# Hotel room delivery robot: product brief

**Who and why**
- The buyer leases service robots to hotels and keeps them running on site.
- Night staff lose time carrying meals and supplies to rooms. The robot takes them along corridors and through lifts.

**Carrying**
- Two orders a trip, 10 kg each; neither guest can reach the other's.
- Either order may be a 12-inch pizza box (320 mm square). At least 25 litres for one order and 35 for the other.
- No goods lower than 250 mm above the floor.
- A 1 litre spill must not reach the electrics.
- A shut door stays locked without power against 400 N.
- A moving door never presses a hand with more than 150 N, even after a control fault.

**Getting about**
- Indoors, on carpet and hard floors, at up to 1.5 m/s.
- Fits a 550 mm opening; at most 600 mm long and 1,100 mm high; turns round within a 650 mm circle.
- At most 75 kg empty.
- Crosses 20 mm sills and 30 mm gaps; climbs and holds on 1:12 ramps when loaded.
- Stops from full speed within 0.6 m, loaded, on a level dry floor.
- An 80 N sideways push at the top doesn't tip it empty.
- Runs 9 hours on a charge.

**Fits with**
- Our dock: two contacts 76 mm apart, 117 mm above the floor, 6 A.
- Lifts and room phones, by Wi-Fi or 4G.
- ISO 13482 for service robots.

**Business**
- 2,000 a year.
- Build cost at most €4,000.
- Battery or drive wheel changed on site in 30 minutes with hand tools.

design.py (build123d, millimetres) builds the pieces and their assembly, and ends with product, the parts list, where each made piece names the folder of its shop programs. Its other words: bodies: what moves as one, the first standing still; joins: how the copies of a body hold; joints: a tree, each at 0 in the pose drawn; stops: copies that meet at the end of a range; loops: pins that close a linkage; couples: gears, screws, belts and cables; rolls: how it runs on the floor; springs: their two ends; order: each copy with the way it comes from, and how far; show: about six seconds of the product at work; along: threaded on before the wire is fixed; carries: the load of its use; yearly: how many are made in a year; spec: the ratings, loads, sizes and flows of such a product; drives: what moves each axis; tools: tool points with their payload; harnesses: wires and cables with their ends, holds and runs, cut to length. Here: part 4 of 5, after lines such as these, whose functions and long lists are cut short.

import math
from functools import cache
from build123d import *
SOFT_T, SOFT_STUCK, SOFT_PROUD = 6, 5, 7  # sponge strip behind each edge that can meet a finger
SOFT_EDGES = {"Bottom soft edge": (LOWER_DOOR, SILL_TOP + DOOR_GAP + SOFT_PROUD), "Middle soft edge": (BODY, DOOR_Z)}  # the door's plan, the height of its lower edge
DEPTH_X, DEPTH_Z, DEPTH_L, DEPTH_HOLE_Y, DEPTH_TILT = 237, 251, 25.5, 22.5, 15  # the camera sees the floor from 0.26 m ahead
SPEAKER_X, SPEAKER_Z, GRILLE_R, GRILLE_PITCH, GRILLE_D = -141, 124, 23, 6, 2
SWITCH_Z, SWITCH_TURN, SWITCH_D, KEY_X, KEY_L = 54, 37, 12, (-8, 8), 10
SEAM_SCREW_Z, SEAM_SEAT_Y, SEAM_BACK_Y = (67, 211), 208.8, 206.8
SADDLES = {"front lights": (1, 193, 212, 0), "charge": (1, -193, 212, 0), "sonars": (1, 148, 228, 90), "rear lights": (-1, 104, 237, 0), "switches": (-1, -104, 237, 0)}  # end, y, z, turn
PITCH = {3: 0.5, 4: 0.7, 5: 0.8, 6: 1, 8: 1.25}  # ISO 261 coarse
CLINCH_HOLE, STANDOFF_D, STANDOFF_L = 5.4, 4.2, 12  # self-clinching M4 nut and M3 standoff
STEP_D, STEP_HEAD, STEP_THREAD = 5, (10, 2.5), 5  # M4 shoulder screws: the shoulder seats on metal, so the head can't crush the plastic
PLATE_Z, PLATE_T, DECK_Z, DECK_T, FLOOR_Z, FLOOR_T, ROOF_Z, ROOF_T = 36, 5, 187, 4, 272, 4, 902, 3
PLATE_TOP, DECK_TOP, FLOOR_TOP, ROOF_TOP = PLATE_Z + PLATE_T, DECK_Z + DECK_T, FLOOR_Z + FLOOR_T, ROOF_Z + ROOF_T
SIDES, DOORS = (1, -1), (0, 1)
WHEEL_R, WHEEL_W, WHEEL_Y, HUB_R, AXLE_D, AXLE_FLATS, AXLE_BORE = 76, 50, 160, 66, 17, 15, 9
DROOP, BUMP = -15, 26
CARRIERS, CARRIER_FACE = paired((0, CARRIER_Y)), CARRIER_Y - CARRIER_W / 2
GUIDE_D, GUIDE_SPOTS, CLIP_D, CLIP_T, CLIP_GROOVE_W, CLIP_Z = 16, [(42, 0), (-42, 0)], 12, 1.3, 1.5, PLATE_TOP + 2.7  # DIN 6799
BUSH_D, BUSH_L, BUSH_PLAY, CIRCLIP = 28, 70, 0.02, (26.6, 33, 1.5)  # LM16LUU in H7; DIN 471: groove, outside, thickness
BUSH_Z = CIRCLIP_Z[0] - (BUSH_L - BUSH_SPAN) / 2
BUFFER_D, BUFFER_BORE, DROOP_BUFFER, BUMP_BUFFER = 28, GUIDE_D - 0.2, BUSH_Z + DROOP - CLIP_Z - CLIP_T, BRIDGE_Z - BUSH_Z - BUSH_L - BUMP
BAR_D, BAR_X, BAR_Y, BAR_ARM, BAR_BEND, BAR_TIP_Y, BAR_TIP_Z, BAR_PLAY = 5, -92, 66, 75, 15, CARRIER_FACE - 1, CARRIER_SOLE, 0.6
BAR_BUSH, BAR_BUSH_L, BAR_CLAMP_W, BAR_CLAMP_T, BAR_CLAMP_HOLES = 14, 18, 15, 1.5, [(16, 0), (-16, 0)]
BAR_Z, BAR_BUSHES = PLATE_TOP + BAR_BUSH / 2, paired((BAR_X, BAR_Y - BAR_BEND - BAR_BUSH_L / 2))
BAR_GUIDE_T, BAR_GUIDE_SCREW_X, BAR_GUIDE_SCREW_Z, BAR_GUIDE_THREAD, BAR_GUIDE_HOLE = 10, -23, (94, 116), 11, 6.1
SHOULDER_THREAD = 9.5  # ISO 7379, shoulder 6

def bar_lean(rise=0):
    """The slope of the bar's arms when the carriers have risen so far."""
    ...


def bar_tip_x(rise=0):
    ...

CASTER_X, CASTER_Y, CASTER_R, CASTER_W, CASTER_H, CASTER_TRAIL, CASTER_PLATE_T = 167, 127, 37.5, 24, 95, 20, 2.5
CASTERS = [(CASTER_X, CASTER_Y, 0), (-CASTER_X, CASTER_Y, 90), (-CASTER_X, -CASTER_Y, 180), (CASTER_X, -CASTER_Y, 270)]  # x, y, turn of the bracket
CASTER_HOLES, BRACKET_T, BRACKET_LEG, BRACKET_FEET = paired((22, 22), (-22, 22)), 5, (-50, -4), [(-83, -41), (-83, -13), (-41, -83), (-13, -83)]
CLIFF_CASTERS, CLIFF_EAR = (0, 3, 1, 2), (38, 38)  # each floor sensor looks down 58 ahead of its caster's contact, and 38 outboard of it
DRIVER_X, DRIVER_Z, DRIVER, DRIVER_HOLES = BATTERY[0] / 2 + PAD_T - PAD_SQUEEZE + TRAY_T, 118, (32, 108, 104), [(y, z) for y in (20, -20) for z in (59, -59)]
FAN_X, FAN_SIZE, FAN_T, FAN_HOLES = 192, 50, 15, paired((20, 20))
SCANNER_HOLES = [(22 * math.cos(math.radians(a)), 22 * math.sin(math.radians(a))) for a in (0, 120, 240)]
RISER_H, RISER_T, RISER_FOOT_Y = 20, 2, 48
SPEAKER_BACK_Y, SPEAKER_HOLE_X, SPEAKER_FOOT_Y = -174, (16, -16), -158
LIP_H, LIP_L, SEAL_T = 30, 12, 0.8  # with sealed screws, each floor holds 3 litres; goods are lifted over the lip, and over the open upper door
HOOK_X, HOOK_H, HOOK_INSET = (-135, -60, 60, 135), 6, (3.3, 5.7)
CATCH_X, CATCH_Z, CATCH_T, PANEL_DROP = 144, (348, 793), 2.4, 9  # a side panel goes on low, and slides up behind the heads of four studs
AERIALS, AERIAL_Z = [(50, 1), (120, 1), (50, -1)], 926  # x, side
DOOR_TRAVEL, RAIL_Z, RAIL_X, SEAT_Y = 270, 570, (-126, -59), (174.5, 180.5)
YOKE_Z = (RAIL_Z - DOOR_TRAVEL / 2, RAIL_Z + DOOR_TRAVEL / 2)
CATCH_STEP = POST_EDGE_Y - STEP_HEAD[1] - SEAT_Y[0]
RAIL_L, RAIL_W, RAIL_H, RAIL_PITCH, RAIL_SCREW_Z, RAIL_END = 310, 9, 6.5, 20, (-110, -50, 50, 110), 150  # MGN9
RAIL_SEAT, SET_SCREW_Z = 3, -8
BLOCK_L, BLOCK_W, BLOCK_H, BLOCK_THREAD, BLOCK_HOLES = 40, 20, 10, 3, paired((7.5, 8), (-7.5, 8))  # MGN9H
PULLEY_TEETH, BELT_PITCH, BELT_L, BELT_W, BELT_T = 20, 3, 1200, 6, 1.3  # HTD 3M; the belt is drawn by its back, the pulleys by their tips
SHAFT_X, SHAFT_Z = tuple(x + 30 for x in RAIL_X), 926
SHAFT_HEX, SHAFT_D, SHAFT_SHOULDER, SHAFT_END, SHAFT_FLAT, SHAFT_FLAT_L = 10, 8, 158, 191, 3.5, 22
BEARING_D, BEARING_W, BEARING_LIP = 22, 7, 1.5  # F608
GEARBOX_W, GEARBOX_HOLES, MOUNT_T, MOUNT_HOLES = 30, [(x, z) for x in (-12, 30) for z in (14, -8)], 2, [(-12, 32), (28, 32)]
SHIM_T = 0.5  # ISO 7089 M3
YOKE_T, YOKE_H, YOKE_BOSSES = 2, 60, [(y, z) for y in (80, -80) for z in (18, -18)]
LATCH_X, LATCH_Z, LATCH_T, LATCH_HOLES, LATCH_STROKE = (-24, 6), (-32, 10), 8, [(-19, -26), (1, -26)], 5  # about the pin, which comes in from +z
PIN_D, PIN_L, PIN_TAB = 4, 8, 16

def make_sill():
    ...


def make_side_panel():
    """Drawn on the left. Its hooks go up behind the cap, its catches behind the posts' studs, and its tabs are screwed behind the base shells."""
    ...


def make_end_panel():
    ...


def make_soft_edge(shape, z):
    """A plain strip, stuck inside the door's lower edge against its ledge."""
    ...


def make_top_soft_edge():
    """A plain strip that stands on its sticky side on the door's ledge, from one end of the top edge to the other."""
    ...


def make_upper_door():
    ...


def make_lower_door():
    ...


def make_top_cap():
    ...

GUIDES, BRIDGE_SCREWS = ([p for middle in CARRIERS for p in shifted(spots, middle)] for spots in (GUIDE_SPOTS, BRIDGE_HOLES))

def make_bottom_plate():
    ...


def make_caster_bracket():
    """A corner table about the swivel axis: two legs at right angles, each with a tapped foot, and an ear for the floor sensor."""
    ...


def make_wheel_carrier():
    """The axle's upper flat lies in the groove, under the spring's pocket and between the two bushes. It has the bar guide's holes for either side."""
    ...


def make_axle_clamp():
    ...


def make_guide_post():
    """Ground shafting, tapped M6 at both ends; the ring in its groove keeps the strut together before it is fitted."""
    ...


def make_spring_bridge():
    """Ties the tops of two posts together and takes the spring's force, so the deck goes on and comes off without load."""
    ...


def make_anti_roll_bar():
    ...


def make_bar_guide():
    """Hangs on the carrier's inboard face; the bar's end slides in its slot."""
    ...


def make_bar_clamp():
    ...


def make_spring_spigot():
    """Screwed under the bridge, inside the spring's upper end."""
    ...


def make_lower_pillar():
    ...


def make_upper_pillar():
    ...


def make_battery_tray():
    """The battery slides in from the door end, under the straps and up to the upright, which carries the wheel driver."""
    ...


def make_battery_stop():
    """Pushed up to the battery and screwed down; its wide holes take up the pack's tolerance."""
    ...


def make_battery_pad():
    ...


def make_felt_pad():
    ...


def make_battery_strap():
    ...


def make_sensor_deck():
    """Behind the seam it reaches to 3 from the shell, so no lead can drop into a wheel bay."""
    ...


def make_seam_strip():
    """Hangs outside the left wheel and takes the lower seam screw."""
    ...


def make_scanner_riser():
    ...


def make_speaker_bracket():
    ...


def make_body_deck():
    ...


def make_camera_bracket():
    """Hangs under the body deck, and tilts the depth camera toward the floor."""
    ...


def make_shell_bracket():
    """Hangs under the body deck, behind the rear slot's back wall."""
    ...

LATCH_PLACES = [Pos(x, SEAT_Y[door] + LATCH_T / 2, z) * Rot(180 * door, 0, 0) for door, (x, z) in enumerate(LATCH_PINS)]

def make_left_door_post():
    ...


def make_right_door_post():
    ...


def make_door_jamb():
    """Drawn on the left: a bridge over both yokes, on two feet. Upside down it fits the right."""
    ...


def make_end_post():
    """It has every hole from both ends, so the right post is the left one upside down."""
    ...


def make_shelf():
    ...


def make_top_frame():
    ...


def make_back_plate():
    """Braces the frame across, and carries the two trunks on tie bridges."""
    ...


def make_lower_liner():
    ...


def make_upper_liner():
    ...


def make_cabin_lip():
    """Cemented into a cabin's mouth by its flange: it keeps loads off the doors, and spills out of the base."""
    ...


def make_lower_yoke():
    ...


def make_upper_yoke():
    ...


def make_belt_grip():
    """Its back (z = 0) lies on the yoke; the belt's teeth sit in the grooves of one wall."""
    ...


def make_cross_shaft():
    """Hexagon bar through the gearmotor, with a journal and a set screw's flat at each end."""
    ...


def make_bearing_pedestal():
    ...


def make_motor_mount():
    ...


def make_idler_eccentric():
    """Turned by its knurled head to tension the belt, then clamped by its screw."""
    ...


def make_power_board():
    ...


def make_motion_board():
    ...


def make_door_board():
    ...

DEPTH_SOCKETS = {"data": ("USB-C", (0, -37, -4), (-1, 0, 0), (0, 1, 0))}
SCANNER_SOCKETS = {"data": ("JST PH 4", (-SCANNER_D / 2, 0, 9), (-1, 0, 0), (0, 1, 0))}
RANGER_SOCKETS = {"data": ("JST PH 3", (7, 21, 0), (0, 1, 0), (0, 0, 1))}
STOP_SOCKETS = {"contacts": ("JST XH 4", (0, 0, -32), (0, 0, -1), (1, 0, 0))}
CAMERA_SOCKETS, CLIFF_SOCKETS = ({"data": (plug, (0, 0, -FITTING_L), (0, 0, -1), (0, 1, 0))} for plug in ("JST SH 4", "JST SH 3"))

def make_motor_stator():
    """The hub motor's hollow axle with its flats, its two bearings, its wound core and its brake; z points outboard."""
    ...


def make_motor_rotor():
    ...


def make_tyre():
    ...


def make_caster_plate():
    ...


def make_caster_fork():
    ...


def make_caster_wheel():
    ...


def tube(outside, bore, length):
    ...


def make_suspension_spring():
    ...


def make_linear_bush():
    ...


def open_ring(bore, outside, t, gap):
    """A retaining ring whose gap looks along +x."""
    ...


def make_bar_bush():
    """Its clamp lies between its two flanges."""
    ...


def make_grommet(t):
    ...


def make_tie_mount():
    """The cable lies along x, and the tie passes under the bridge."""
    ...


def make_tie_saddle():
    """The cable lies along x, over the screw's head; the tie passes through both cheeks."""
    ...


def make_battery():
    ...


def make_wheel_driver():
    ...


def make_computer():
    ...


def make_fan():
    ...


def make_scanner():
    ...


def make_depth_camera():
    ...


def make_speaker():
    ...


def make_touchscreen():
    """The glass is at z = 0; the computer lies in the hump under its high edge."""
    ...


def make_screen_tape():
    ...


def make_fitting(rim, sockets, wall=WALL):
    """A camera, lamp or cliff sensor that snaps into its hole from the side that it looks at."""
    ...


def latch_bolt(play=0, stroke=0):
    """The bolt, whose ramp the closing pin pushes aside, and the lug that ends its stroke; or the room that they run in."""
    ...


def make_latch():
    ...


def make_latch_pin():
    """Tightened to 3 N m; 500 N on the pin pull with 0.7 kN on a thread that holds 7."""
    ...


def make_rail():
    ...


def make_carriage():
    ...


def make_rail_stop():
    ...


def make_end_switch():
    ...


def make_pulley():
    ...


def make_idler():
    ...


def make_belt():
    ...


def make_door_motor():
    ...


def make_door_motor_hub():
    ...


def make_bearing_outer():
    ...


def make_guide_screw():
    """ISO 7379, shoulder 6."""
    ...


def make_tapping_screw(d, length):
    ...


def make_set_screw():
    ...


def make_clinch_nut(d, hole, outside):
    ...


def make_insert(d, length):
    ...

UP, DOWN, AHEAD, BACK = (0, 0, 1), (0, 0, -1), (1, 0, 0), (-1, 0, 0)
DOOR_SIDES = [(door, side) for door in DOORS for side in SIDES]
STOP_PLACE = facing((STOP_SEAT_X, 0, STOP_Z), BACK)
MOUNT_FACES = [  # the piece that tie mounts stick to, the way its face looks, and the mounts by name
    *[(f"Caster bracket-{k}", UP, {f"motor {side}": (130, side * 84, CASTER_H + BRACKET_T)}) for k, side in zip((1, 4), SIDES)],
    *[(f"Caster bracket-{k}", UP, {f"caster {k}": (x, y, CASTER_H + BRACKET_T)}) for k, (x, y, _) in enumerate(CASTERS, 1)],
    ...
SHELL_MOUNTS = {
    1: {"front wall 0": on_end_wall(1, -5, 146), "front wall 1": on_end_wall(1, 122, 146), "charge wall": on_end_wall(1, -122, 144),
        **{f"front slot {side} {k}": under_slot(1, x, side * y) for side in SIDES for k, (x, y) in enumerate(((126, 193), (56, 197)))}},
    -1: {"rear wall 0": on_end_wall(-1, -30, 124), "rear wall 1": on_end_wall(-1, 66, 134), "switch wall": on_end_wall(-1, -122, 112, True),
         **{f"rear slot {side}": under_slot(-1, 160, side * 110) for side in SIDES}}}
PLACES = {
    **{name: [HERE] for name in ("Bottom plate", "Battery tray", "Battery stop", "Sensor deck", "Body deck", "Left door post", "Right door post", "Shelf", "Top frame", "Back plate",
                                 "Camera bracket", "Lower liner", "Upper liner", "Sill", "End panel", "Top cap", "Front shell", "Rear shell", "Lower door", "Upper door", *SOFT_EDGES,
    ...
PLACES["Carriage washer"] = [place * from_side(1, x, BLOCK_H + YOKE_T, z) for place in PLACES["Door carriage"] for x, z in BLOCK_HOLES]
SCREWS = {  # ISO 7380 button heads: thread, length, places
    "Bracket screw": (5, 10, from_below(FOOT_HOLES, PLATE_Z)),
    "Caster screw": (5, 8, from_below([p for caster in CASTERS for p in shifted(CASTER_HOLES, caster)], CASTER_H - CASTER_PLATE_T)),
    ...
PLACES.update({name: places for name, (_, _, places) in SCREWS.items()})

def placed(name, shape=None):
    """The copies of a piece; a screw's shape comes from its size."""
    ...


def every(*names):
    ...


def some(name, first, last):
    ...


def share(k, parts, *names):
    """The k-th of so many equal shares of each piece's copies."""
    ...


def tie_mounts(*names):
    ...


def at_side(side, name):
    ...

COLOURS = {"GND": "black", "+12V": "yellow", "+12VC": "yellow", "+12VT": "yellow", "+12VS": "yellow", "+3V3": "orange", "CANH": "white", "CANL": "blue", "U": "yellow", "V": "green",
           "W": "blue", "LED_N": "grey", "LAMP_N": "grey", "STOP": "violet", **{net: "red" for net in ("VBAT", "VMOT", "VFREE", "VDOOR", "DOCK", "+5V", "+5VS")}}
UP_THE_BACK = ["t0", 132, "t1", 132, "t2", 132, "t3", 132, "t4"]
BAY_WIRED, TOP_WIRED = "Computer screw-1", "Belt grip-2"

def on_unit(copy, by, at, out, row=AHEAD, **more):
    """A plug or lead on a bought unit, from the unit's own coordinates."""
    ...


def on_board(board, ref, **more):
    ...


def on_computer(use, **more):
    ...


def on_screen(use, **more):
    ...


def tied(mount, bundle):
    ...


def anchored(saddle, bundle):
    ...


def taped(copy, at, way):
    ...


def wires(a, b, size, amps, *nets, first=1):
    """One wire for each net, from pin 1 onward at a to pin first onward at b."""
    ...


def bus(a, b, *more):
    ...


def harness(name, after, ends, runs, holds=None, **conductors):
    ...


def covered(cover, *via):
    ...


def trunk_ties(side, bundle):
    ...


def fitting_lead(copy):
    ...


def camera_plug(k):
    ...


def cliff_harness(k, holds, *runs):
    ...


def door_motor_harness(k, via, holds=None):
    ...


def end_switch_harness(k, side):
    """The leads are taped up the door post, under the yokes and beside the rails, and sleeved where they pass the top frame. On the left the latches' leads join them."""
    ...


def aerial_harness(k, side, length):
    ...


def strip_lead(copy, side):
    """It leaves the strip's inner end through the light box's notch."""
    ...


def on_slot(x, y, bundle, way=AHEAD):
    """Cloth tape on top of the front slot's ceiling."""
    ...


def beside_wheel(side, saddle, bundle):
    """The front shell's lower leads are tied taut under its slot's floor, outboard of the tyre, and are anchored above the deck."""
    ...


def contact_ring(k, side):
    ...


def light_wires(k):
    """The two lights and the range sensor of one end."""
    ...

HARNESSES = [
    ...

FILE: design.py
    harness("Computer link", BAY_WIRED, {"board": on_board("Motion", "J2", keyed="blue housing"), "computer": on_computer("motion", keyed="red housing")},
            [covered("twisted", "board", 70, (6, 62, 228), (10, 44, 220), "computer")],
            wires=wires("board", "computer", "AWG26", 0.02, "TXD", "RXD", "GND")),
    harness("Front scanner", BAY_WIRED, {"computer": on_computer("front scanner"), "scanner": on_unit("Lidar scanner-1", *SCANNER_SOCKETS["data"])},
            [covered("twisted", "computer", 80, "tie", 85, "scanner")], {"tie": tied("scanner", 3)},
            wires=wires("computer", "scanner", "AWG26", 0.4, "+5V", "GND", "TX>RX", "RX>TX")),
    harness("Rear scanner", BAY_WIRED, {"computer": on_computer("rear scanner", keyed="label"), "scanner": on_unit("Lidar scanner-2", *SCANNER_SOCKETS["data"])},
            [["computer", 50, "scanner"]], wires=wires("computer", "scanner", "AWG26", 0.4, "+5V", "GND", "TX>RX", "RX>TX")),
    harness("Speaker", BAY_WIRED, {"speaker": on_unit("Speaker-1", "lead", (0, 18, 0), DOWN), "computer": on_computer("speaker")},
            [covered("twisted", "speaker", 70, (-141, -162, 125), "tape", 165, (-146, -125, 175), (-148, -82, 188), (-138, -55, 208), "computer")],
            {"tape": taped("Speaker bracket-1", (SPEAKER_X, SPEAKER_BACK_Y + RISER_T + 1, 160), UP)},
            wires=wires("speaker", "computer", "AWG26", 1.1, "SPK_P", "SPK_N")),
    harness("Fan", BAY_WIRED, {"fan": on_unit("Fan-1", "lead", (10, -FAN_SIZE / 2, 10), (0, -1, 0)), "board": on_board("Power", "J7")},
            [covered("twisted", "fan", 102, "tape", 110, (190, -48, 172), (165, -48, 181), "tie", 132, (88, -51, 183), (69, -65, 182), (62, -70, 196), "deck", 100, (22, -142, 226), "board")],
            {"deck": taped("Sensor deck-1", (38, -102, DECK_TOP + 1), (0, 1, 0)), "tape": taped("Wheel driver-1", (DRIVER_X + DRIVER[0] + 1.2, -47, 135), UP),
             "tie": tied("fan", 2)}, wires=wires("fan", "board", "AWG26", 0.1, "+12V", "GND")),
    cliff_harness(0, {"l": tied("caster 1", 2), "r": tied("caster 4", 2), "tie": tied("cliff", 2.6), "deck": taped("Sensor deck-1", (24, 58, DECK_TOP + 1.3), AHEAD),
                      **{f"fins{k}": taped("Wheel driver-1", (DRIVER_X + DRIVER[0] + 1, y, 160), (0, 1, 0)) for k, y in enumerate((-32, 32))}},
                  ["left", 65, "l", 148, (142, 100, 150), (145, 56, 178), "tie"], ["right", 65, "r", 145, (150, -108, 125), (186, -70, 152), "fins0", 65, "fins1", 100, (188, 52, 174), (160, 48, 181), "tie"],
                  ["tie", 125, (88, 51, 183), (69, 65, 182), (58, 67, 198), "deck"], ["deck", 90, (-8, 58, 205), (-20, 68, 230), "board"]),
    cliff_harness(1, {"l": tied("caster 2", 2), "r": tied("caster 3", 2), "both": taped("Sensor deck-1", (-162, 67, DECK_Z - 1.3), (0.8, 0.6, 0)),
                      **{f"deck{k}": taped("Sensor deck-1", (x, y, DECK_Z - 1.3), (0, 1, 0)) for k, (x, y) in enumerate(((-164, -75), (-172, 35)))}},
                  ["right", 65, "r", 120, (-148, -120, 140), "deck0", 112, "deck1", 37, "both"], ["left", 65, "l", 135, (-148, 112, 130), (-175, 66, 170), "both"],
                  ["both", 160, (-146, 78, 184), (-134, 88, 202), (-105, 86, 228), (-75, 80, 234), "board"]),
    harness("Depth camera", "Body screw-1", {"computer": on_computer("camera"), "camera": on_unit("Depth camera-1", *DEPTH_SOCKETS["data"])},
            [["computer", 135, "tie", 68, "camera"]],
            {"tie": tied("depth", 4)}, cables=[{"kind": "USB cable", "d": 4, "from": "computer", "to": "camera", "amps": 0.6}]),
    harness("Power trunk", TOP_WIRED, {"base": on_board("Power", "J3"), "top": on_board("Door", "J1"), "lamps": on_board("Door", "J7", fitted_in_place=True),
                                       **{f"lamp{k}": fitting_lead(f"Cabin lamp-{k + 1}") for k in DOORS}},
            [covered("braid", "base", 140, (40, -105, 255), "deck", 145, (180, -103, 260), (203, -106, 278), *UP_THE_BACK, 47, "fork"),
             ["lamp0", 112, (200, -75, 535), "t2"],
             ["lamp1", 70, (200, -75, 882), "fork"], ["fork", 60, (203, -104, 905), "split"], ["split", 65, (168, -50, 945), "top"],
             ["split", 85, (178, -35, 940), "lamps"]],
            {**trunk_ties(-1, 6), "fork": {"at": (200, -106, 888), "along": UP}, "split": {"at": (192, -82, 932), "along": (-0.5, 0.8, 0.3)}},
            wires=wires("base", "top", "AWG20", 2.5, "VDOOR", "GND", "+12VT", "GND")
            + [wire for k in DOORS for wire in wires(f"lamp{k}", "lamps", "AWG26", 0.1, "+12V", "LAMP_N", first=1 + 2 * k)]),
    harness("Data trunk", TOP_WIRED, {"motion": on_board("Motion", "J4"), "door": on_board("Door", "J2"), "computer": on_computer("network"),
                                      "screen": on_screen("network"),
                                      "camera": camera_plug(1), "video": on_screen("camera 0")},
            [["motion", 145, (40, 98, 252), "deck"], ["computer", 165, (50, 35, 228), (75, 80, 255), "deck"],
             ["deck", 146, (175, 105, 256), (203, 108, 280), *UP_THE_BACK],
             ["camera", 160, (203, 35, 528), (195, 100, 555), "t2"], ["t4", 152, (200, 110, 905), (178, 104, 927), "top"],
             ["t4", 195, (208, 106, 905), (200, 80, 944), (174, 42, 946), "door"],
             ["top", 140, (80, 125, 930), "screen"], ["top", 142, (78, 95, 922), "video"]], {**trunk_ties(1, 7), "top": tied("screen", 6)},
            cables=[bus("motion", "door"), {"kind": "Cat6 slim patch cable", "d": 3.6, "from": "computer", "to": "screen"},
                    {"kind": "USB cable", "d": 2.8, "from": "camera", "to": "video", "amps": 0.15}]),
    harness("Upper camera", TOP_WIRED, {"camera": camera_plug(2), "video": on_screen("camera 1")},
            [["camera", 340, (206, 25, 880), (206, 80, 878), (203, 99, 903), (175, 85, 935), (110, 60, 945), "video"]],
            cables=[{"kind": "USB cable", "d": 2.8, "from": "camera", "to": "video", "amps": 0.15}]),
    door_motor_harness(0, [75, "m0", 89, "m1", 93, "m2", 90, (82, 38, 938)], {f"m{k}": tied(f"door {k}", 5) for k in range(3)}),
    door_motor_harness(1, [65, (76, -36, 936), (88, -36, 942)]),
    *[end_switch_harness(k, side) for k, side in enumerate(SIDES)],
    harness("Screen supply", TOP_WIRED, {"board": on_board("Door", "J8"), "screen": on_screen("power")},
            [covered("twisted", "board", 125, (85, -25, 955), "screen")],
            wires=wires("board", "screen", "AWG22", 1, "+12VS", "GND")),
    *[aerial_harness(k, side, 135 if x < 100 else 172) for k, (x, side) in enumerate(AERIALS, 1)],
    # Each shell's leads have a sleeved service loop, so the shell stands 100 off while a hand plugs them. It begins at a screwed saddle, and lies between the decks
    harness("Switches", "Saddle screw-5", {"stop": on_unit("Stop switch-1", *STOP_SOCKETS["contacts"]),
                                           "switch": on_unit("Power switch-1", "lead", (KEY_X[0], SWITCH_D / 2, 1 - KEY_L), (0, 1, 0)),
                                           "relay": on_board("Power", "J5", after="@rear"), "converters": on_board("Power", "J6", after="@rear")},
            [["stop", 150, (-182, -30, 166), (-192, -92, 190), "slot"], ["switch", 68, (-228, -142, 84), "wall", 150, (-214, -116, 155), (-196, -111, 208), "slot"],
             ["slot", 75, (-112, -105, 217), "saddle"],
             covered("sleeve", "saddle", 170, (-85, -100, 262), (-45, -100, 255), (-42, -112, 236), (-76, -112, 236), "relay"),
             covered("sleeve", "saddle", 170, (-88, -112, 262), (-52, -135, 256), (-52, -148, 236), (-80, -132, 232), "converters")],
            {"wall": tied("switch wall", 2.4), "slot": tied("rear slot -1", 4), "saddle": anchored("switches", 5)},
            wires=wires("stop", "relay", "AWG24", 0.1, "+12V", "COIL_P", "STOP", "GND") + wires("switch", "converters", "AWG26", 0.6, "OFF", "GND", "+12V", "VKEY", "VFREE")),
    harness("Rear lights", "LED strip B-2", {"right": strip_lead("LED strip A-2", 1), "left": strip_lead("LED strip B-2", -1),
                                              "sensor": on_unit("Range sensor-1", *RANGER_SOCKETS["data"]),
                                              "lights": on_board("Motion", "J10", after="@rear"), "range": on_board("Motion", "J8", after="@rear")},
            [["right", 90, (-230, -52, 150), "w0", 98, "w1", 150, (-212, 98, 154), (-192, 108, 206), "slot"], ["left", 140, (-214, 56, 175), (-198, 80, 182), (-188, 106, 212), "slot"],
             ["sensor", 145, (-215, 98, 212), "slot"], ["slot", 75, (-112, 105, 217), "saddle"],
             covered("sleeve", "saddle", 170, (-88, 112, 262), (-50, 135, 256), (-50, 148, 236), (-76, 132, 234), "lights"),
             covered("sleeve", "saddle", 170, (-85, 100, 262), (-45, 98, 255), (-42, 108, 234), (-72, 108, 232), "range")],
            {"w0": tied("rear wall 0", 2), "w1": tied("rear wall 1", 2), "slot": tied("rear slot 1", 3.4), "saddle": anchored("rear lights", 4.4)},
            wires=light_wires(1)),
    harness("Front lights", "LED strip B-1", {"left": strip_lead("LED strip A-1", 1), "right": strip_lead("LED strip B-1", -1),
                                               "sensor": on_unit("Range sensor-2", *RANGER_SOCKETS["data"]),
                                               "lights": on_board("Motion", "J9", after="@front"), "range": on_board("Motion", "J13", after="@front", keyed="red housing")},
            [["right", 85, (232, -45, 158), "w0"], ["sensor", 70, (236, -40, 162), "w0", 129, "w1"], ["left", 98, (232, 56, 160), "w1"],
             ["w1", 150, (208, 152, 153), (165, 178, 180), "s0", 71, "s1", 58, (25, 196, 192), "saddle"],
             covered("sleeve", "saddle", 180, (4, 188, 246), (-45, 186, 250), (-48, 168, 238), (-14, 152, 236), "lights"),
             covered("sleeve", "saddle", 190, (0, 194, 236), (-58, 192, 232), (-62, 172, 226), (-30, 154, 228), "range")],
            {"w0": tied("front wall 0", 3), "w1": tied("front wall 1", 3.4), **beside_wheel(1, "front lights", 3.4)},
            wires=light_wires(2)),
    harness("Charge lead", "Contact nut-2", {"minus": contact_ring(1, 1), "plus": contact_ring(2, -1), "board": on_board("Power", "J4", after="@front")},
            [["minus", 160, (234, -20, 134), "wall"], ["plus", 82, "wall"],
             covered("sleeve", "wall", 150, (208, -152, 151), (165, -178, 178), "s0", 71, "s1", 56, (27, -196, 191), "saddle",
                     190, (4, -188, 248), (-36, -176, 254), (-28, -150, 254), (8, -140, 242), "board")],
            {"wall": tied("charge wall", 5.4), **beside_wheel(-1, "charge", 5.4)},
            wires=wires("minus", "board", "AWG18 silicone", 6, "GND") + wires("plus", "board", "AWG18 silicone", 6, "DOCK", first=2)),
    harness("Sonars", "Saddle screw-3", {**{f"sonar{n}": fitting_lead(f"Sonar-{n}") for n in (1, 2, 3, 4)},
                                         "pair0": on_board("Motion", "J6", after="@front", keyed="label", fitted_in_place=True),
                                         "pair1": on_board("Motion", "J7", after="@front", fitted_in_place=True)},
            [["sonar3", 100, "c0"], ["sonar4", 70, "c0"], ["c0", 132, "c1", 85, "c2"], ["sonar1", 80, "c2"], ["sonar2", 90, "c2"], ["c2", 105, "c3", 60, (24, 162, 235), "saddle"],
             covered("sleeve", "saddle", 150, (10, 122, 244), (-22, 108, 256), (-32, 116, 236), (2, 117, 228), "pair0"),
             covered("sleeve", "saddle", 150, (12, 128, 246), (-18, 126, 260), (-30, 134, 240), (0, 133, 226), "pair1")],
            {"c0": on_slot(180, -70, 3, (0, 1, 0)), "c1": on_slot(180, 60, 3, (0, 1, 0)), "c2": on_slot(150, 128, 3.4), "c3": on_slot(60, 162, 3.4), "saddle": anchored("sonars", 4.2)},
            wires=[[net, f"sonar{n + 1}.{k}", f"pair{n // 2}.{pin}", f"AWG28 {COLOURS.get(net, 'white')}", 0.02]
                   for n in range(4) for k, (net, pin) in enumerate((("+5VS", 1), ("GND", 2), (f"ECHO{n + 1}", 3 + n % 2)), 1)]),
]

# ---- Pieces, joints and order of assembly

WHITE, BLACK = "#f3f0e9 plastic", "black plastic"
STEEL, SHEET, EXTRUDED, BAR = "mild steel S235", "aluminium 5052-H32", "aluminium 6063-T6", "free-cutting steel 11SMnPb30"
HUB_MOTOR = "6 inch brushless hub servo motor 24 V 200 W, 8 N m rated, 20 N m peak, IP65, with spring-applied 8 N m brake, Hall sensors, 1024-line encoder and tyre"
CASTER = "swivel castor, 75 x 24 polyurethane wheel, ball races, 60 kg, with nylon threshold-climbing shoe"
GEARMOTOR = "DC worm gear motor 24 V 30 W, 50:1, 130 rpm, self-locking, with 0.8 N m slip clutch, hexagon bore, Hall encoder and suppression capacitors"
RAIL = "MGN9H profile rail 310 long with carriage"
LATCH = "solenoid cabinet latch 12 V 6 W, 30 x 42 x 8, locked without power, holds 500 N"
BEARING = "flanged ball bearing F608ZZ 8 x 22 x 7"
STOP = "emergency stop switch 22 mm, latching, 2 NC contacts 24 V 3 A, with nut"


def threads(d, starts, way, length, male=False, pitch=None):
    return [{"male": male, "d": d, "pitch": pitch or PITCH[d], "from": list(start), "to": list(Vector(start) + Vector(way) * length)} for start in starts]


def made(material, finish, *names):
    return {name: {"folder": name.lower().replace(" ", "_").replace("-", "_"), "material": material, "finish": finish} for name in names}


def bought(what, material, finish, grams, **more):
    return {"bought": what, "material": material, "finish": finish, "grams": grams, **more}


PIECES = {
    **made("ABS", WHITE, "Top cap", "Side panel", "End panel", "Sill", "Lower liner", "Upper liner", "Cabin lip", "Light box"),
    **made("PC-ABS", WHITE, "Front shell", "Rear shell", "Upper door"),
    **made("PC", "#2b2230 plastic", "Lower door"),
    **made("PC", "#e4efff plastic", "Light lens A", "Light lens B"),
    **made("PA6-GF30", BLACK, "Belt grip"),
    **made("acetal (POM)", BLACK, "Bar guide"),
    **made(STEEL, "black paint", "Bottom plate", "Sensor deck", "Body deck", "Caster bracket", "Battery tray", "Battery stop", "Door jamb"),
    **made(STEEL, "zinc steel", "Seam strip", "Camera bracket", "Shell bracket", "Spring bridge"),
    **made("structural steel S355", "zinc steel", "Axle clamp"),
    **made("spring steel", "blackened steel", "Anti-roll bar"),
    **made("structural steel S355", "zinc steel", "Lower yoke", "Upper yoke"),
    **made("steel DC01", "zinc steel", "Battery strap", "Scanner riser", "Speaker bracket", "Bar clamp", "Motor mount"),
    **made(SHEET, "aluminium", "Shelf", "Top frame", "Back plate"),
    **made(EXTRUDED, "aluminium", "Left door post", "Right door post", "End post", "Wheel carrier", "Bearing pedestal"),
    **made(BAR, "zinc steel", "Lower pillar", "Upper pillar", "Idler eccentric", "Cross shaft", "Spring spigot"),
    **made("hardened shaft steel", "steel", "Guide post"),
    **made("brass C360", "nickel", "Charging contact"),
    **made("spring steel", "blackened steel", "Suspension spring"),
    **made("felt", "felt", "Battery pad", "Felt pad"),
    **made("FR4", "green plastic", "Power board", "Motion board", "Door board"),
    "Hub motor stator": bought(HUB_MOTOR, "steel", "steel", 2500),
    "Hub motor rotor": bought(HUB_MOTOR, "aluminium", "aluminium", 1400),
    "Tyre": bought(HUB_MOTOR, "rubber", "black rubber", 250),
    "Caster plate": bought(CASTER, "steel", "zinc steel", 110),
    "Caster fork": bought(CASTER, "steel", "black paint", 155),
    "Caster wheel": bought(CASTER, "polyurethane", "#3a3633 plastic", 100),
    "Linear bush": bought("sealed linear ball bush LM16LUU 16 x 28 x 70", "steel", "steel", 148),
    "Bush circlip": bought("circlip DIN 471 28 x 1.5", "spring steel", "blackened steel", 3, flexible=True),
    "Post clip": {"bought": f"DIN6799 {CLIP_D}"},
    **{name: bought(f"rubber buffer ring {BUFFER_D} x {BUFFER_BORE} x {length:g}, 70 Shore A", "rubber", "black rubber", grams)
       for name, length, grams in (("Droop buffer", DROOP_BUFFER, 2), ("Bump buffer", BUMP_BUFFER, 11))},
    "Bar bush": bought(f"slit rubber block bush for a {BAR_D} mm bar, PTFE-lined, {BAR_BUSH} x {BAR_BUSH} x {BAR_BUSH_L}", "rubber", "black rubber", 3),
    "Bar guide screw": bought(f"shoulder screw ISO 7379 6 x {BAR_GUIDE_T}, M5, with nylon patch", "steel", "blackened steel", 6,
                              threads=threads(5, [(0, 0, -BAR_GUIDE_T)], DOWN, SHOULDER_THREAD, male=True)),
    **{name: bought(f"open rubber grommet for a 30 mm hole in {t} mm sheet", "rubber", "black rubber", 3) for name, t in (("Grommet", DECK_T), ("Top grommet", ROOF_T))},
    "Screen tape": bought("die-cut frame of double-sided acrylic foam tape, 0.8 thick", "foam", "black rubber", 3),
    "Tie mount": bought("self-adhesive cable tie mount 13 x 13", "PA6", "white plastic", 0.4),
    "Tie saddle": bought("screw-on cable tie saddle 14 x 9.5", "PA6", "white plastic", 0.6),
    "Battery": bought("LiFePO4 battery pack 25.6 V 30 Ah, 30 A, of 16 cells 33 x 140, with protection board (BMS), thermistor and CAN", "ABS", "#2a5db0 plastic", 7500),
    "Wheel driver": bought("two-channel hub servo driver 24 V, 15 A rated and 30 A peak a channel, CAN, with a 24 V input that feeds both brakes through diodes", "aluminium", "black paint", 450),
    "Navigation computer": bought("fanless navigation computer 12 V 15 W with inertial unit and audio amplifier", "aluminium", "dark grey paint", 520),
    "Fan": bought("fan 50 x 15, 12 V 1 W", "PBT", BLACK, 25),
    "Lidar scanner": bought("planar time-of-flight lidar scanner 5 V 2 W, 10 m", "PC", BLACK, 130, threads=threads(3, [(x, y, 0) for x, y in SCANNER_HOLES], UP, 7)),
    "Depth camera": bought("stereo depth camera, USB-C 5 V 3 W", "aluminium", BLACK, 75, threads=threads(3, [(0, side * DEPTH_HOLE_Y, 0) for side in SIDES], AHEAD, 6)),
    "Speaker": bought("boxed speaker 50 mm, 4 ohm 5 W", "ABS", BLACK, 60, threads=threads(3, [(x, 0, 0) for x in SPEAKER_HOLE_X], UP, 7)),
    "Sonar": bought("snap-in ultrasonic sensor 16 mm, 5 V 0.1 W", "ABS", "#3a3530 plastic", 8),
    "Range sensor": bought("self-adhesive 8 x 8 zone time-of-flight floor and range sensor, 45 degree field aimed 20 down, two windows, pulse output, 5 V 0.3 W", "ABS", BLACK, 9),
    "Cliff sensor": bought("snap-in infrared floor sensor 12 mm, switches at 130 mm, 5 V 0.1 W, open collector", "ABS", BLACK, 4),
    "Stop switch": bought(STOP, "PA6", "#b9a9a4 plastic", 25, threads=threads(22, [(0, 0, 0)], DOWN, 14, male=True, pitch=1)),
    "Stop button": bought(STOP, "PA6", "#b5201c plastic", 7),
    "Stop switch nut": bought("panel nut M22 x 1", "PA6", BLACK, 2, threads=threads(22, [(0, 0, 0)], UP, 6, pitch=1)),
    "Power switch": bought("snap-in twin latching push switch with oval bezel and lamp, 30 V 1 A", "PC", "#77736f plastic", 7),
    "Touchscreen": bought("9 inch touch panel computer 12 V 10 W with Wi-Fi, 4G and fingerprint reader", "glass", "#4f7fd0 plastic", 680),
    **{f"LED strip {hand}": bought("self-adhesive flexible LED strip 8 x 125, white, 12 V 1.5 W", "polyimide", "white plastic", 3) for hand in "AB"},
    "Aerial": bought("self-adhesive flexible aerial 45 x 14 with U.FL lead", "PET", BLACK, 1),
    "Cabin camera": bought("snap-in USB camera 12 mm, 5 V 0.6 W", "ABS", BLACK, 6),
    "Cabin lamp": bought("snap-in LED lamp 12 mm, 12 V 1 W", "PC", "white plastic", 5),
    "Door rail": bought(RAIL, "steel", "steel", 127),
    "Door carriage": bought(RAIL, "steel", "steel", 26, threads=threads(3, [(x, BLOCK_H, z) for x, z in BLOCK_HOLES], (0, -1, 0), BLOCK_THREAD)),
    "Door latch": bought(LATCH, "steel", "zinc steel", 42),
    "Latch bolt": bought(LATCH, "steel", "steel", 3),
    "Latch pin": bought(f"button head striker screw M5 with a hardened pin {PIN_D} x {PIN_L}, with nylon patch", "steel", "blackened steel", 2,
                        threads=threads(5, [(0, 0, 0)], DOWN, YOKE_T + 1, male=True)),
    "Top soft edge": bought("self-adhesive EPDM sponge strip 5 x 8, cut to length", "foam", "black rubber", 3),
    **{name: bought("self-adhesive EPDM sponge strip 6 x 12, cut to length", "foam", "black rubber", 5) for name in SOFT_EDGES},
    "Rail stop": bought("screw-on rubber bumper 12 x 7 with steel bush for M3", "rubber", "black rubber", 1),
    "End switch": bought("flat inductive limit switch 12 x 27.8 x 7.1, 4 mm range, 12 V, NPN", "PBT", "#d9a21b plastic", 4),
    "Door belt": bought("toothed belt HTD 1200-3M-6, 3 mm pitch", "rubber", "black rubber", 17),
    "Drive pulley": bought("toothed pulley HTD 3M, 20 teeth, bore 8", "aluminium", "aluminium", 9, threads=threads(3, [(0, -8, SET_SCREW_Z)], (0, 1, 0), 4)),
    "Idler pulley": bought("toothed idler pulley HTD 3M, 20 teeth, with ball bearings, bore 8", "aluminium", "aluminium", 9),
    "Bearing outer ring": bought(BEARING, "steel", "steel", 9),
    "Bearing inner ring": bought(BEARING, "steel", "steel", 4),
    "Door motor": bought(GEARMOTOR, "steel", "zinc steel", 340, threads=threads(4, [(x, GEARBOX_W / 2, z) for x, z in GEARBOX_HOLES], (0, -1, 0), 8)),
    "Door motor hub": bought(GEARMOTOR, "steel", "steel", 50),
    "Standoff": {"bought": f"STANDOFF M3x{STANDOFF_L}"}, "Clinch nut": {"bought": "CLINCH M4"}, "Door insert": {"bought": "INSERT M3x5.7"},
    "Liner washer": {"bought": "NYLON M4"}, "Carriage washer": {"bought": "ISO7089 M3"}, "Saddle screw": {"bought": "TAPPING 2.9x9.5"},
    "Contact washer": {"bought": "ISO7089 M6"}, "Contact nut": {"bought": "ISO4035 M6"}, "Set screw": {"bought": "ISO4026 M3x4 with nylon patch"},
    "Grip screw": {"bought": "TAPPING 2.9x9.5"}, "Cap insert": {"bought": "INSERT M5x8"},
    # The patch (DIN 267-28) locks each screw, and unlike an adhesive it doesn't crack the plastics
    **{name: {"bought": f"ISO7380 M{d}x{length} with nylon patch"} for name, (d, length, _) in SCREWS.items()},
    **{name: bought(f"low-head shoulder screw M4, shoulder {STEP_D} x {step:g}, with nylon patch", "steel", "blackened steel", grams,
                    threads=threads(4, [(0, 0, -step)], DOWN, STEP_THREAD, male=True))
       for name, step, grams in (("Seam screw", SEAM_SEAT_Y - SEAM_BACK_Y, 2), ("Panel stud", CATCH_STEP, 5))},
}

HANDS, LEVELS = ("left", "right"), ("lower", "upper")
DOOR_EDGES = (every("Bottom soft edge"), every("Middle soft edge", "Top soft edge"))
BODIES = {
    "frame": ["Bottom plate-1"],
    **{f"{hand} carrier": share(k, 2, "Wheel carrier", "Linear bush", "Bush circlip", "Bar guide", "Bar guide screw", "Axle clamp", "Clamp screw", "Hub motor stator")
       for k, hand in enumerate(HANDS)},
    "anti-roll bar": ["Anti-roll bar-1"],
    **{f"{hand} wheel": share(k, 2, "Hub motor rotor", "Tyre") for k, hand in enumerate(HANDS)},
    **{f"caster {part} {k}": [f"Caster {part}-{k}"] for k in (1, 2, 3, 4) for part in ("fork", "wheel")},
    **{f"{name} door": [f"{name.title()} door-1", f"{name.title()} yoke-1", *DOOR_EDGES[k],
                        *share(k, 2, "Door insert", "Door screw", "Door carriage", "Carriage washer", "Carriage screw", "Belt grip", "Grip screw", "Latch pin")] for k, name in enumerate(LEVELS)},
    **{f"{name} shaft": share(k, 2, "Cross shaft", "Door motor hub", "Bearing inner ring", "Drive pulley", "Set screw") for k, name in enumerate(LEVELS)},
    **{f"idler {k}": [f"Idler pulley-{k}"] for k in (1, 2, 3, 4)},
    **{f"{name} latch": share(k, 2, "Latch bolt") for k, name in enumerate(LEVELS)},
    "stop button": ["Stop button-1"],
}


def joined(kind, copies, hosts):
    """Joins the copies to their hosts, an equal share to each."""
    return [[copy, hosts[k * len(hosts) // len(copies)], kind] for k, copy in enumerate(copies)]


SHELLS, LED_STRIPS = every("Front shell", "Rear shell"), [f"LED strip {hand}-{k}" for k in (1, 2) for hand in "AB"]
JOINS = [
    *joined("press", every("Bump buffer"), every("Guide post")), *joined("snap", every("Bush circlip"), every("Linear bush")),
    *joined("snap", every("Cliff sensor"), [f"Caster bracket-{k + 1}" for k in CLIFF_CASTERS]),
    # Clinch nuts and standoffs hold by sheet that flows into their undercut, and are drawn at the hole's size
    *joined("press", some("Standoff", 1, 8), ["Sensor deck-1"]), *joined("press", some("Standoff", 9, 12) + some("Clinch nut", 11, 18), ["Top frame-1"]),
    *joined("press", some("Clinch nut", 1, 10), ["Shelf-1"]), *joined("press", some("Clinch nut", 19, 20), ["Back plate-1"]),
    # The inserts are knurled, and melted into their bosses
    *joined("press", every("Door insert"), every("Lower door", "Upper door")), *joined("press", every("Cap insert"), ["Top cap-1"]),
    *joined("press", every("Bearing outer ring"), every("Bearing pedestal") * 2),
    *joined("snap", every("Cabin camera", "Cabin lamp"), every("Lower liner", "Upper liner") * 2),
    *joined("snap", every("Sonar"), SHELLS[:1]), ["Power switch-1", "Rear shell-1", "snap"], *joined("glue", every("Range sensor"), SHELLS[::-1]),
    *joined("glue", every("Cabin lip"), every("Lower liner", "Upper liner")),
    *joined("glue", DOOR_EDGES[0], ["Lower door-1"]), *joined("glue", DOOR_EDGES[1], ["Upper door-1"]),
    *joined("glue", every("Light lens A", "Light lens B"), SHELLS * 2), *joined("glue", every("Light box"), SHELLS), *joined("glue", LED_STRIPS, every("Light box")),
    *[[copy, shell, "glue"] for shell, end in zip(SHELLS, SIDES) for copy in tie_mounts(*SHELL_MOUNTS[end])],
    *joined("glue", every("Screen tape", "Aerial"), ["Top cap-1"]), ["Touchscreen-1", "Screen tape-1", "glue"],
    *joined("glue", every("Felt pad"), every("Battery strap", "Battery tray", "Battery stop")), ["Battery pad-1", "Battery tray-1", "glue"],
    *[[copy, host, "glue"] for host, _, mounts in MOUNT_FACES for copy in tie_mounts(*mounts)],
]


def joint(name, kind, on, moves, at, axis, **more):
    return {"name": name, "type": kind, "on": on, "moves": moves, "at": at, "axis": axis, **more}


LEFT = (0, 1, 0)
DOOR_RANGES = ((0, DOOR_TRAVEL), (-DOOR_TRAVEL, 0))
LIFT = PULLEY_TEETH * BELT_PITCH / 360  # mm of door for a degree of shaft

JOINTS = [
    *[joint(f"{hand} suspension", "slide", "frame", f"{hand} carrier", (*GUIDES[2 * k], BUSH_Z + BUSH_L / 2), UP, range=(DROOP, BUMP)) for k, hand in enumerate(HANDS)],
    joint("anti-roll bar", "hinge", "frame", "anti-roll bar", (BAR_X, 0, BAR_Z), (0, -1, 0), range=[bar_lean(rise) - bar_lean() for rise in (DROOP, BUMP)]),
    *[joint(f"{hand} wheel", "hinge", f"{hand} carrier", f"{hand} wheel", (0, side * WHEEL_Y, WHEEL_R), LEFT) for hand, side in zip(HANDS, SIDES)],
    *[joint(f"caster swivel {k}", "hinge", "frame", f"caster fork {k}", (x, y, CASTER_H - 10), UP) for k, (x, y, _) in enumerate(CASTERS, 1)],
    *[joint(f"caster wheel {k}", "hinge", f"caster fork {k}", f"caster wheel {k}", (x - CASTER_TRAIL, y, CASTER_R), LEFT) for k, (x, y, _) in enumerate(CASTERS, 1)],
    *[joint(f"{name} door", "slide", "frame", f"{name} door", (RAIL_X[k], SEAT_Y[k] + RAIL_H / 2, YOKE_Z[k]), UP, range=DOOR_RANGES[k], after={f"{name} latch": LATCH_STROKE})
      for k, name in enumerate(LEVELS)],
    *[joint(f"{name} shaft", "hinge", "frame", f"{name} shaft", (SHAFT_X[k], 0, SHAFT_Z), LEFT, range=[end / LIFT for end in DOOR_RANGES[k]], after={f"{name} latch": LATCH_STROKE})
      for k, name in enumerate(LEVELS)],
    *[joint(f"{name} latch", "slide", "frame", f"{name} latch", (place * Pos(-6, 0, 5)).position, BACK, range=(0, LATCH_STROKE)) for name, place in zip(LEVELS, LATCH_PLACES)],
    *[joint(f"idler {k}", "hinge", "frame", f"idler {k}", place.position, LEFT) for k, place in enumerate(PLACES["Idler pulley"], 1)],
    joint("stop button", "slide", "frame", "stop button", STOP_PLACE.position, AHEAD, range=(0, 4), holds_by=["Stop switch-1", "Stop button-1"]),
]
STOPS = [
    *[{"joint": f"{hand} suspension", "at": at, "between": [f"Linear bush-{2 * k}", f"{buffer}-{2 * k}"]}
      for k, hand in enumerate(HANDS, 1) for at, buffer in ((DROOP, "Droop buffer"), (BUMP, "Bump buffer"))],
    *[{"joint": f"{name} door", "at": at, "between": [f"Door carriage-{2 * k + 1}", f"Rail stop-{4 * k + end}"]}
      for k, name in enumerate(LEVELS) for end, at in enumerate(DOOR_RANGES[k], 1)],
    *[{"joint": f"{name} latch", "at": at, "between": [f"Latch bolt-{k}", f"Door latch-{k}"]} for k, name in enumerate(LEVELS, 1) for at in (0, LATCH_STROKE)],
    *[{"joint": "stop button", "at": at, "between": ["Stop button-1", "Stop switch-1"]} for at in (0, 4)],
]
LOOPS = [{"between": [f"{hand} carrier", "anti-roll bar"], "type": "slot", "at": (bar_tip_x(), side * (CARRIER_FACE - BAR_GUIDE_T / 2), BAR_TIP_Z), "axis": LEFT, "along": AHEAD}
         for hand, side in zip(HANDS, SIDES)]
COUPLES = [
    # Each door hangs on two belts; its couple names the left one
    *[{"follows": f"{name} door", "drive": f"{name} shaft", "ratio": LIFT, "between": [f"Belt grip-{2 * k + 1}", f"Drive pulley-{2 * k + 1}"],
       "belt": f"Door belt-{2 * k + 1}"} for k, name in enumerate(LEVELS)],
    *[{"follows": f"idler {k}", "drive": f"{LEVELS[door]} shaft", "between": [f"Idler pulley-{k}", f"Drive pulley-{k}"], "belt": f"Door belt-{k}"}
      for k, (door, _) in enumerate(DOOR_SIDES, 1)],
]


def put(copies, way=None, travel=30):
    copies = copies if isinstance(copies, list) else [copies] if copies.startswith("@") else every(copies)
    return {"put": copies, "from": tuple(way), "travel": travel} if way else {"put": copies}


def put_both_sides(name, travel=30):
    return [put(at_side(side, name), (0, side, 0), travel) for side in SIDES]


def put_along_own_axis(name, *numbers):
    return [put([f"{name}-{k}"], Plane(PLACES[name][k - 1]).z_dir) for k in numbers]


def put_tie_mounts(on):
    return [put(tie_mounts(*mounts), normal, 10) for host, normal, mounts in MOUNT_FACES if host == on]


def group(name, *steps):
    return {"group": name, "steps": list(steps)}


def wheel_steps(k):
    """A strut is built upside down on the bench. Its bushes are 50 on the posts before the spring is touched; a hand press pushes the carrier home at 80 N,
    and the clips hold it there. The closed strut is set on the plate, and slid inboard over the bar's end."""
    hand, out, rings = HANDS[k], Vector(0, SIDES[k], 0), share(k, 2, "Bush circlip")
    return [group(f"{hand} slider", put(share(k, 2, "Wheel carrier")), put(share(k, 2, "Linear bush"), UP, 70), put(rings[::2], DOWN), put(rings[1::2], UP),
                  put(share(k, 2, "Bar guide"), -out), put(share(k, 2, "Bar guide screw"), -out)),
            group(f"{hand} strut", put(share(k, 2, "Spring bridge")), put(share(k, 2, "Guide post", "Spring spigot"), DOWN), put(share(2 + k, 4, "Guide screw") + share(k, 2, "Spigot screw"), UP),
                  put(share(k, 2, "Bump buffer", "Suspension spring"), DOWN, 150), put(f"@{hand} slider", DOWN, 110), put(share(k, 2, "Droop buffer"), DOWN),
                  put(share(k, 2, "Post clip"), LEFT)),
            {"put": [f"@{hand} strut"], "path": [tuple(out * (BAR_GUIDE_T + 1)), (0, 0, 160)]}, put(share(k, 4, "Guide screw"), DOWN),
            put(share(k, 2, "Hub motor stator", "Hub motor rotor", "Tyre"), DOWN, 140), put(share(k, 2, "Axle clamp"), DOWN, 40), put(share(k, 2, "Clamp screw"), DOWN, 60)]


def liner_group(k):
    return group(f"{LEVELS[k]} cabin", put(f"{LEVELS[k].title()} liner"), put(share(k, 2, "Cabin lip"), BACK, 50),
                 *put_along_own_axis("Cabin camera", k + 1), *put_along_own_axis("Cabin lamp", k + 1))


def put_liner_screws(k):
    return [{"put": share(k, 2, name), "path": [(0, 0, 2 * LIP_H), (-400, 0, 0)]} for name in ("Liner washer", "Liner screw")]


def shaft_group(k):
    way = (0, 2 * k - 1, 0)
    return group(f"{LEVELS[k]} drive", put(share(k, 2, "Door motor", "Door motor hub")), put(share(k, 2, "Motor mount"), way), put(share(k, 2, "Motor screw"), way),
                 put(share(k, 2, "Cross shaft"), LEFT, 240))


def pedestal_group(k):
    return group(f"{HANDS[k]} pedestal", put(share(k, 2, "Bearing pedestal")),
                 *[put([f"Bearing outer ring-{n}", f"Bearing inner ring-{n}"], (0, -SIDES[k], 0)) for n in (k + 1, k + 3)])


def door_steps(k):
    """The upper door comes in low, so that its top soft edge passes under the cap."""
    name, edges = LEVELS[k], [put([copy], AHEAD, 90) for copy in DOOR_EDGES[k]]
    return [group(f"{name} door leaf", put(f"{name.title()} door"), put(share(k, 2, "Door insert"), AHEAD), *edges, put(f"{name.title()} yoke", AHEAD, 90),
                  put(share(k, 2, "Door screw"), AHEAD)),
            {"put": [f"@{name} door leaf"], "path": [(0, 0, -SOFT_PROUD), (-240, 0, 0)][1 - k:]},
            *[put(share(2 * k + n, 4, *names), (0, side, 0)) for n, side in enumerate(SIDES) for names in (["Carriage washer"], ["Carriage screw", "Grip screw"])],
            put(share(k, 2, "Latch pin"), LEFT)]


def shell_steps(end):
    """The lights, the range sensor, and what holds the leads. Each strip's lead is laid in its notch before the box is cemented."""
    k, inward = int(end < 0), (-end, 0, 0)
    lights = [group(f"light {n + 1}", put(share(n, 4, "Light box")), put([LED_STRIPS[n]], (end, end * side, 0), 60)) for n, side in enumerate(SIDES, 2 * k)]
    saddles = [n for n, (on, *_) in enumerate(SADDLES.values(), 1) if on == end]
    return [put(share(k, 2, "Light lens A", "Light lens B"), (end, 0, 0), 80), *lights, *[put("@" + light["group"], inward, 260) for light in lights], put([f"Range sensor-{2 - k}"], inward),
            put(tie_mounts(*SHELL_MOUNTS[end]), inward, 260), *[put([f"{name}-{n}" for n in saddles], inward, 130) for name in ("Tie saddle", "Saddle screw")]]


ORDER = [
    put("Bottom plate"), put("Caster bracket", UP), put("Bracket screw", DOWN), put("Cliff sensor", DOWN, 80),
    *[put(share(k, 4, "Caster plate", "Caster fork", "Caster wheel"), DOWN, 60) for k in range(4)], put("Caster screw", DOWN, 90),
    put("Battery tray", UP), put("Tray screw", DOWN), put("Wheel driver", UP, 140), put("Driver screw", AHEAD), put("Fan", AHEAD, 80), put("Fan screw", UP),
    put("Battery pad", UP), put(["Felt pad-3"], BACK), put("Battery strap", UP), put("Strap screw", UP), put(some("Felt pad", 1, 2), DOWN),
    *[step for bracket in every("Caster bracket") for step in put_tie_mounts(bracket)],
    put("Lower pillar", UP), put("Plate screw", DOWN),
    group("bar", put("Anti-roll bar"), {"put": every("Bar bush"), "along": "Anti-roll bar-1"}), put("@bar", UP, 160), put("Bar clamp", UP), put("Bar clamp screw", UP),
    *wheel_steps(0), *wheel_steps(1),
    group("rear scanner", put("Scanner riser"), put(["Lidar scanner-2"], UP), put(some("Scanner screw", 4, 6), DOWN)),
    group("speaker", put("Speaker bracket"), put("Speaker", (0, -1, 0)), put("Speaker screw", LEFT)),
    group("deck", put("Sensor deck"), put(some("Standoff", 1, 8), DOWN), put(some("Grommet", 1, 4), UP), *put_tie_mounts("Sensor deck-1"), put("Seam strip", DOWN),
          put("Strip screw", UP), put("Upper pillar", UP), put("Pillar screw", DOWN), put("@speaker", DOWN), put("Hanger screw", DOWN),
          put(["Lidar scanner-1"], UP), put(some("Scanner screw", 1, 3), DOWN), put("@rear scanner", UP), put("Riser screw", UP)),
    put("@deck", UP, 160), put(every("Deck screw", "Bridge screw"), UP),
    put(every("Navigation computer", "Power board", "Motion board"), UP, 90), put(every("Computer screw") + some("Board screw", 1, 8), UP),
    group("camera", put("Camera bracket"), put("Depth camera", AHEAD), *put_along_own_axis("Camera screw", 1, 2)),
    group("frame", put("Body deck"), put(some("Grommet", 5, 6), UP), *put_tie_mounts("Body deck-1"), put("@camera", DOWN), put("Shell bracket", DOWN),
          put(every("Camera bracket screw", "Shell bracket screw"), DOWN),
          put(every("Left door post", "Right door post", "End post"), UP), put(some("Post screw", 1, 8), DOWN),
          *[put(share(k, 4, "Door rail", "Door carriage"), (0, side, 0)) for k, (_, side) in enumerate(DOOR_SIDES)],
          *[step for name in ("Rail screw", "Rail stop", "Bumper screw", "End switch", "Switch screw", "Idler pulley", "Idler eccentric", "Idler screw", "Panel stud")
            for step in put_both_sides(name)],
          *[put(share(door, 2, "Door latch", "Latch bolt"), LEFT) for door in DOORS], put("Latch screw", LEFT)),
    put("@frame", UP, 60), put("Body screw", UP),
    liner_group(0), put("@lower cabin", UP, 640), *put_liner_screws(0), put("Sill", BACK, 90), put("Sill screw", UP),
    group("shelf", put("Shelf"), put(some("Clinch nut", 1, 3), (0, -1, 0)), put(some("Clinch nut", 4, 6), LEFT), put(some("Clinch nut", 7, 10), DOWN)),
    put("@shelf", UP, 380), *put_both_sides("Shelf screw"), liner_group(1), put("@upper cabin", UP, 370), *put_liner_screws(1),
    group("back", put("Back plate"), put(some("Clinch nut", 19, 20), DOWN)), put("@back", UP, 640), put(some("Back screw", 1, 2), UP),
    shaft_group(0), shaft_group(1), pedestal_group(0), pedestal_group(1),
    group("top", put("Top frame"), put(some("Clinch nut", 11, 18) + some("Standoff", 9, 12), DOWN), put("Top grommet", UP), *put_tie_mounts("Top frame-1"),
          put("@lower drive", UP), put("@upper drive", UP), put("@left pedestal", LEFT, 60), put("@right pedestal", (0, -1, 0), 60), put(every("Pedestal screw", "Mount screw"), UP),
          put("Door board", UP), put(some("Board screw", 9, 12), UP)),
    put("@top", UP, 40), put(some("Post screw", 9, 16) + some("Back screw", 3, 4), UP),
    # Each closed belt is looped over its slackened idler and slid onto the shaft with its pulley
    *put_both_sides("Drive pulley"), put("Set screw", UP), {"put": every("Door belt"), "in_place": "wound"}, *put_both_sides("Belt grip"),
    group("cap", put("Top cap"), put("Cap insert", DOWN), *put_along_own_axis("Screen tape", 1), *put_along_own_axis("Touchscreen", 1), *put_along_own_axis("Aerial", 1, 2, 3)),
    put("@cap", UP, 60),
    {"put": some("Cap screw", 1, 2), "path": [(0, 0, -40), (-80, 0, 0)]}, put(some("Cap screw", 3, 4), DOWN),
    *door_steps(0), *door_steps(1), *[put(share(k, 2, "Door jamb"), (0, side, 0)) for k, side in enumerate(SIDES)], *put_both_sides("Jamb screw"),
    {"put": ["End panel-1"], "path": [(0, 0, -HOOK_H), (90, 0, 0)]}, put("End panel screw", AHEAD),
    *[{"put": share(k, 2, "Side panel"), "path": [(0, 0, -PANEL_DROP), (0, side * 30, 0)]} for k, side in enumerate(SIDES)], *put_both_sides("Panel screw"),
    put("Battery", BACK, 420), group("battery stop", put("Battery stop"), put(["Felt pad-4"], AHEAD)), put("@battery stop", BACK, 110), put("Battery screw", UP),
    group("front", put("Front shell"), *put_along_own_axis("Sonar", 1, 2, 3, 4), *shell_steps(1), put("Charging contact", AHEAD),
          put("Contact washer", BACK), put(some("Contact nut", 1, 2), BACK), put(some("Contact nut", 3, 4), BACK)),
    group("rear", put("Rear shell"), *put_along_own_axis("Power switch", 1), put(every("Stop switch", "Stop button"), BACK, 50), put("Stop switch nut", AHEAD, 40),
          *shell_steps(-1)),
    put("@rear", BACK, 260), put("Slot screw", BACK, 130), put("@front", AHEAD, 260), *put_both_sides("Seam screw"), *put_both_sides("Band screw"), put("Shell screw", DOWN),
]

if __name__ == "__main__":
    assembly = Compound(children=[
        *placed("Bottom plate", make_bottom_plate()),  # Bottom plate
        *placed("Caster bracket", make_caster_bracket()),  # Caster bracket
        *placed("Caster plate", make_caster_plate()),  # Caster plate
        *placed("Caster fork", make_caster_fork()),  # Caster fork
        *placed("Caster wheel", make_caster_wheel()),  # Caster wheel
        *placed("Wheel carrier", make_wheel_carrier()),  # Wheel carrier
        *placed("Axle clamp", make_axle_clamp()),  # Axle clamp
        *placed("Linear bush", make_linear_bush()),  # Linear bush
        *placed("Bush circlip", open_ring(*CIRCLIP, 3)),  # Bush circlip
        *placed("Hub motor stator", make_motor_stator()),  # Hub motor stator
        *placed("Hub motor rotor", make_motor_rotor()),  # Hub motor rotor
        *placed("Tyre", make_tyre()),  # Tyre
        *placed("Guide post", make_guide_post()),  # Guide post
        *placed("Post clip", open_ring(CLIP_D, 23, CLIP_T, 10.4)),  # Post clip
        *placed("Spring bridge", make_spring_bridge()),  # Spring bridge
        *placed("Anti-roll bar", make_anti_roll_bar()),  # Anti-roll bar
        *placed("Bar guide", make_bar_guide()),  # Bar guide
        *placed("Bar guide screw", make_guide_screw()),  # Bar guide screw
        *placed("Bar bush", make_bar_bush()),  # Bar bush
        *placed("Bar clamp", make_bar_clamp()),  # Bar clamp
        *placed("Spring spigot", make_spring_spigot()),  # Spring spigot
        *placed("Suspension spring", make_suspension_spring()),  # Suspension spring
        *placed("Droop buffer", tube(BUFFER_D, BUFFER_BORE, DROOP_BUFFER)),  # Droop buffer
        *placed("Bump buffer", tube(BUFFER_D, BUFFER_BORE, BUMP_BUFFER)),  # Bump buffer
        *placed("Lower pillar", make_lower_pillar()),  # Lower pillar
        *placed("Upper pillar", make_upper_pillar()),  # Upper pillar
        *placed("Battery tray", make_battery_tray()),  # Battery tray
        *placed("Battery pad", make_battery_pad()),  # Battery pad
        *placed("Battery", make_battery()),  # Battery
        *placed("Felt pad", make_felt_pad()),  # Felt pad
        *placed("Battery stop", make_battery_stop()),  # Battery stop
        *placed("Battery strap", make_battery_strap()),  # Battery strap
        *placed("Wheel driver", make_wheel_driver()),  # Wheel driver
        *placed("Fan", make_fan()),  # Fan
        *placed("Cliff sensor", make_fitting(16, CLIFF_SOCKETS, BRACKET_T)),  # Cliff sensor
        *placed("Sensor deck", make_sensor_deck()),  # Sensor deck
        *placed("Seam strip", make_seam_strip()),  # Seam strip
        *placed("Scanner riser", make_scanner_riser()),  # Scanner riser
        *placed("Lidar scanner", make_scanner()),  # Lidar scanner
        *placed("Speaker bracket", make_speaker_bracket()),  # Speaker bracket
        *placed("Speaker", make_speaker()),  # Speaker
        *placed("Navigation computer", make_computer()),  # Navigation computer
        *placed("Power board", make_power_board()),  # Power board
        *placed("Motion board", make_motion_board()),  # Motion board
        *placed("Door board", make_door_board()),  # Door board
        *placed("Grommet", make_grommet(DECK_T)),  # Grommet
        *placed("Top grommet", make_grommet(ROOF_T)),  # Top grommet
        *placed("Tie mount", make_tie_mount()),  # Tie mount
        *placed("Tie saddle", make_tie_saddle()),  # Tie saddle
        *placed("Saddle screw", make_tapping_screw(2.9, 9.5)),  # Saddle screw
        *placed("Standoff", tube(STANDOFF_D, 3, STANDOFF_L)),  # Standoff
        *placed("Body deck", make_body_deck()),  # Body deck
        *placed("Camera bracket", make_camera_bracket()),  # Camera bracket
        *placed("Shell bracket", make_shell_bracket()),  # Shell bracket
        *placed("Depth camera", make_depth_camera()),  # Depth camera
        *placed("Left door post", make_left_door_post()),  # Left door post
        *placed("Right door post", make_right_door_post()),  # Right door post
        *placed("End post", make_end_post()),  # End post
        *placed("Shelf", make_shelf()),  # Shelf
        *placed("Back plate", make_back_plate()),  # Back plate
        *placed("Top frame", make_top_frame()),  # Top frame
        *placed("Clinch nut", make_clinch_nut(4, CLINCH_HOLE, 7.9)),  # Clinch nut
        *placed("Lower liner", make_lower_liner()),  # Lower liner
        *placed("Upper liner", make_upper_liner()),  # Upper liner
        *placed("Cabin lip", make_cabin_lip()),  # Cabin lip
        *placed("Liner washer", tube(9, 4.3, SEAL_T)),  # Liner washer
        *placed("Cabin camera", make_fitting(18, CAMERA_SOCKETS)),  # Cabin camera
        *placed("Cabin lamp", make_fitting(28, {})),  # Cabin lamp
        *placed("Door rail", make_rail()),  # Door rail
        *placed("Door carriage", make_carriage()),  # Door carriage
        *placed("Carriage washer", tube(7, 3.2, SHIM_T)),  # Carriage washer
        *placed("Rail stop", make_rail_stop()),  # Rail stop
        *placed("End switch", make_end_switch()),  # End switch
        *placed("Door motor", make_door_motor()),  # Door motor
        *placed("Door motor hub", make_door_motor_hub()),  # Door motor hub
        *placed("Motor mount", make_motor_mount()),  # Motor mount
        *placed("Cross shaft", make_cross_shaft()),  # Cross shaft
        *placed("Bearing pedestal", make_bearing_pedestal()),  # Bearing pedestal
        *placed("Bearing outer ring", make_bearing_outer()),  # Bearing outer ring
        *placed("Bearing inner ring", tube(12.5, SHAFT_D, BEARING_W)),  # Bearing inner ring
        *placed("Drive pulley", make_pulley()),  # Drive pulley
        *placed("Set screw", make_set_screw()),  # Set screw
        *placed("Idler pulley", make_idler()),  # Idler pulley
        *placed("Idler eccentric", make_idler_eccentric()),  # Idler eccentric
        *placed("Door belt", make_belt()),  # Door belt
        *placed("Belt grip", make_belt_grip()),  # Belt grip
        *placed("Lower yoke", make_lower_yoke()),  # Lower yoke
        *placed("Upper yoke", make_upper_yoke()),  # Upper yoke
        *placed("Lower door", make_lower_door()),  # Lower door
        *placed("Upper door", make_upper_door()),  # Upper door
        *placed("Bottom soft edge", make_soft_edge(*SOFT_EDGES["Bottom soft edge"])),  # Bottom soft edge
        *placed("Middle soft edge", make_soft_edge(*SOFT_EDGES["Middle soft edge"])),  # Middle soft edge
        *placed("Top soft edge", make_top_soft_edge()),  # Top soft edge
        *placed("Door insert", make_insert(3, 5.7)),  # Door insert
        *placed("Sill", make_sill()),  # Sill
        *placed("Side panel", make_side_panel()),  # Side panel
        *placed("Door jamb", make_door_jamb()),  # Door jamb
        *placed("Door latch", make_latch()),  # Door latch
        *placed("Latch bolt", latch_bolt()),  # Latch bolt
        *placed("Latch pin", make_latch_pin()),  # Latch pin
        *placed("End panel", make_end_panel()),  # End panel
        *placed("Top cap", make_top_cap()),  # Top cap
        *placed("Touchscreen", make_touchscreen()),  # Touchscreen
        *placed("Screen tape", make_screen_tape()),  # Screen tape
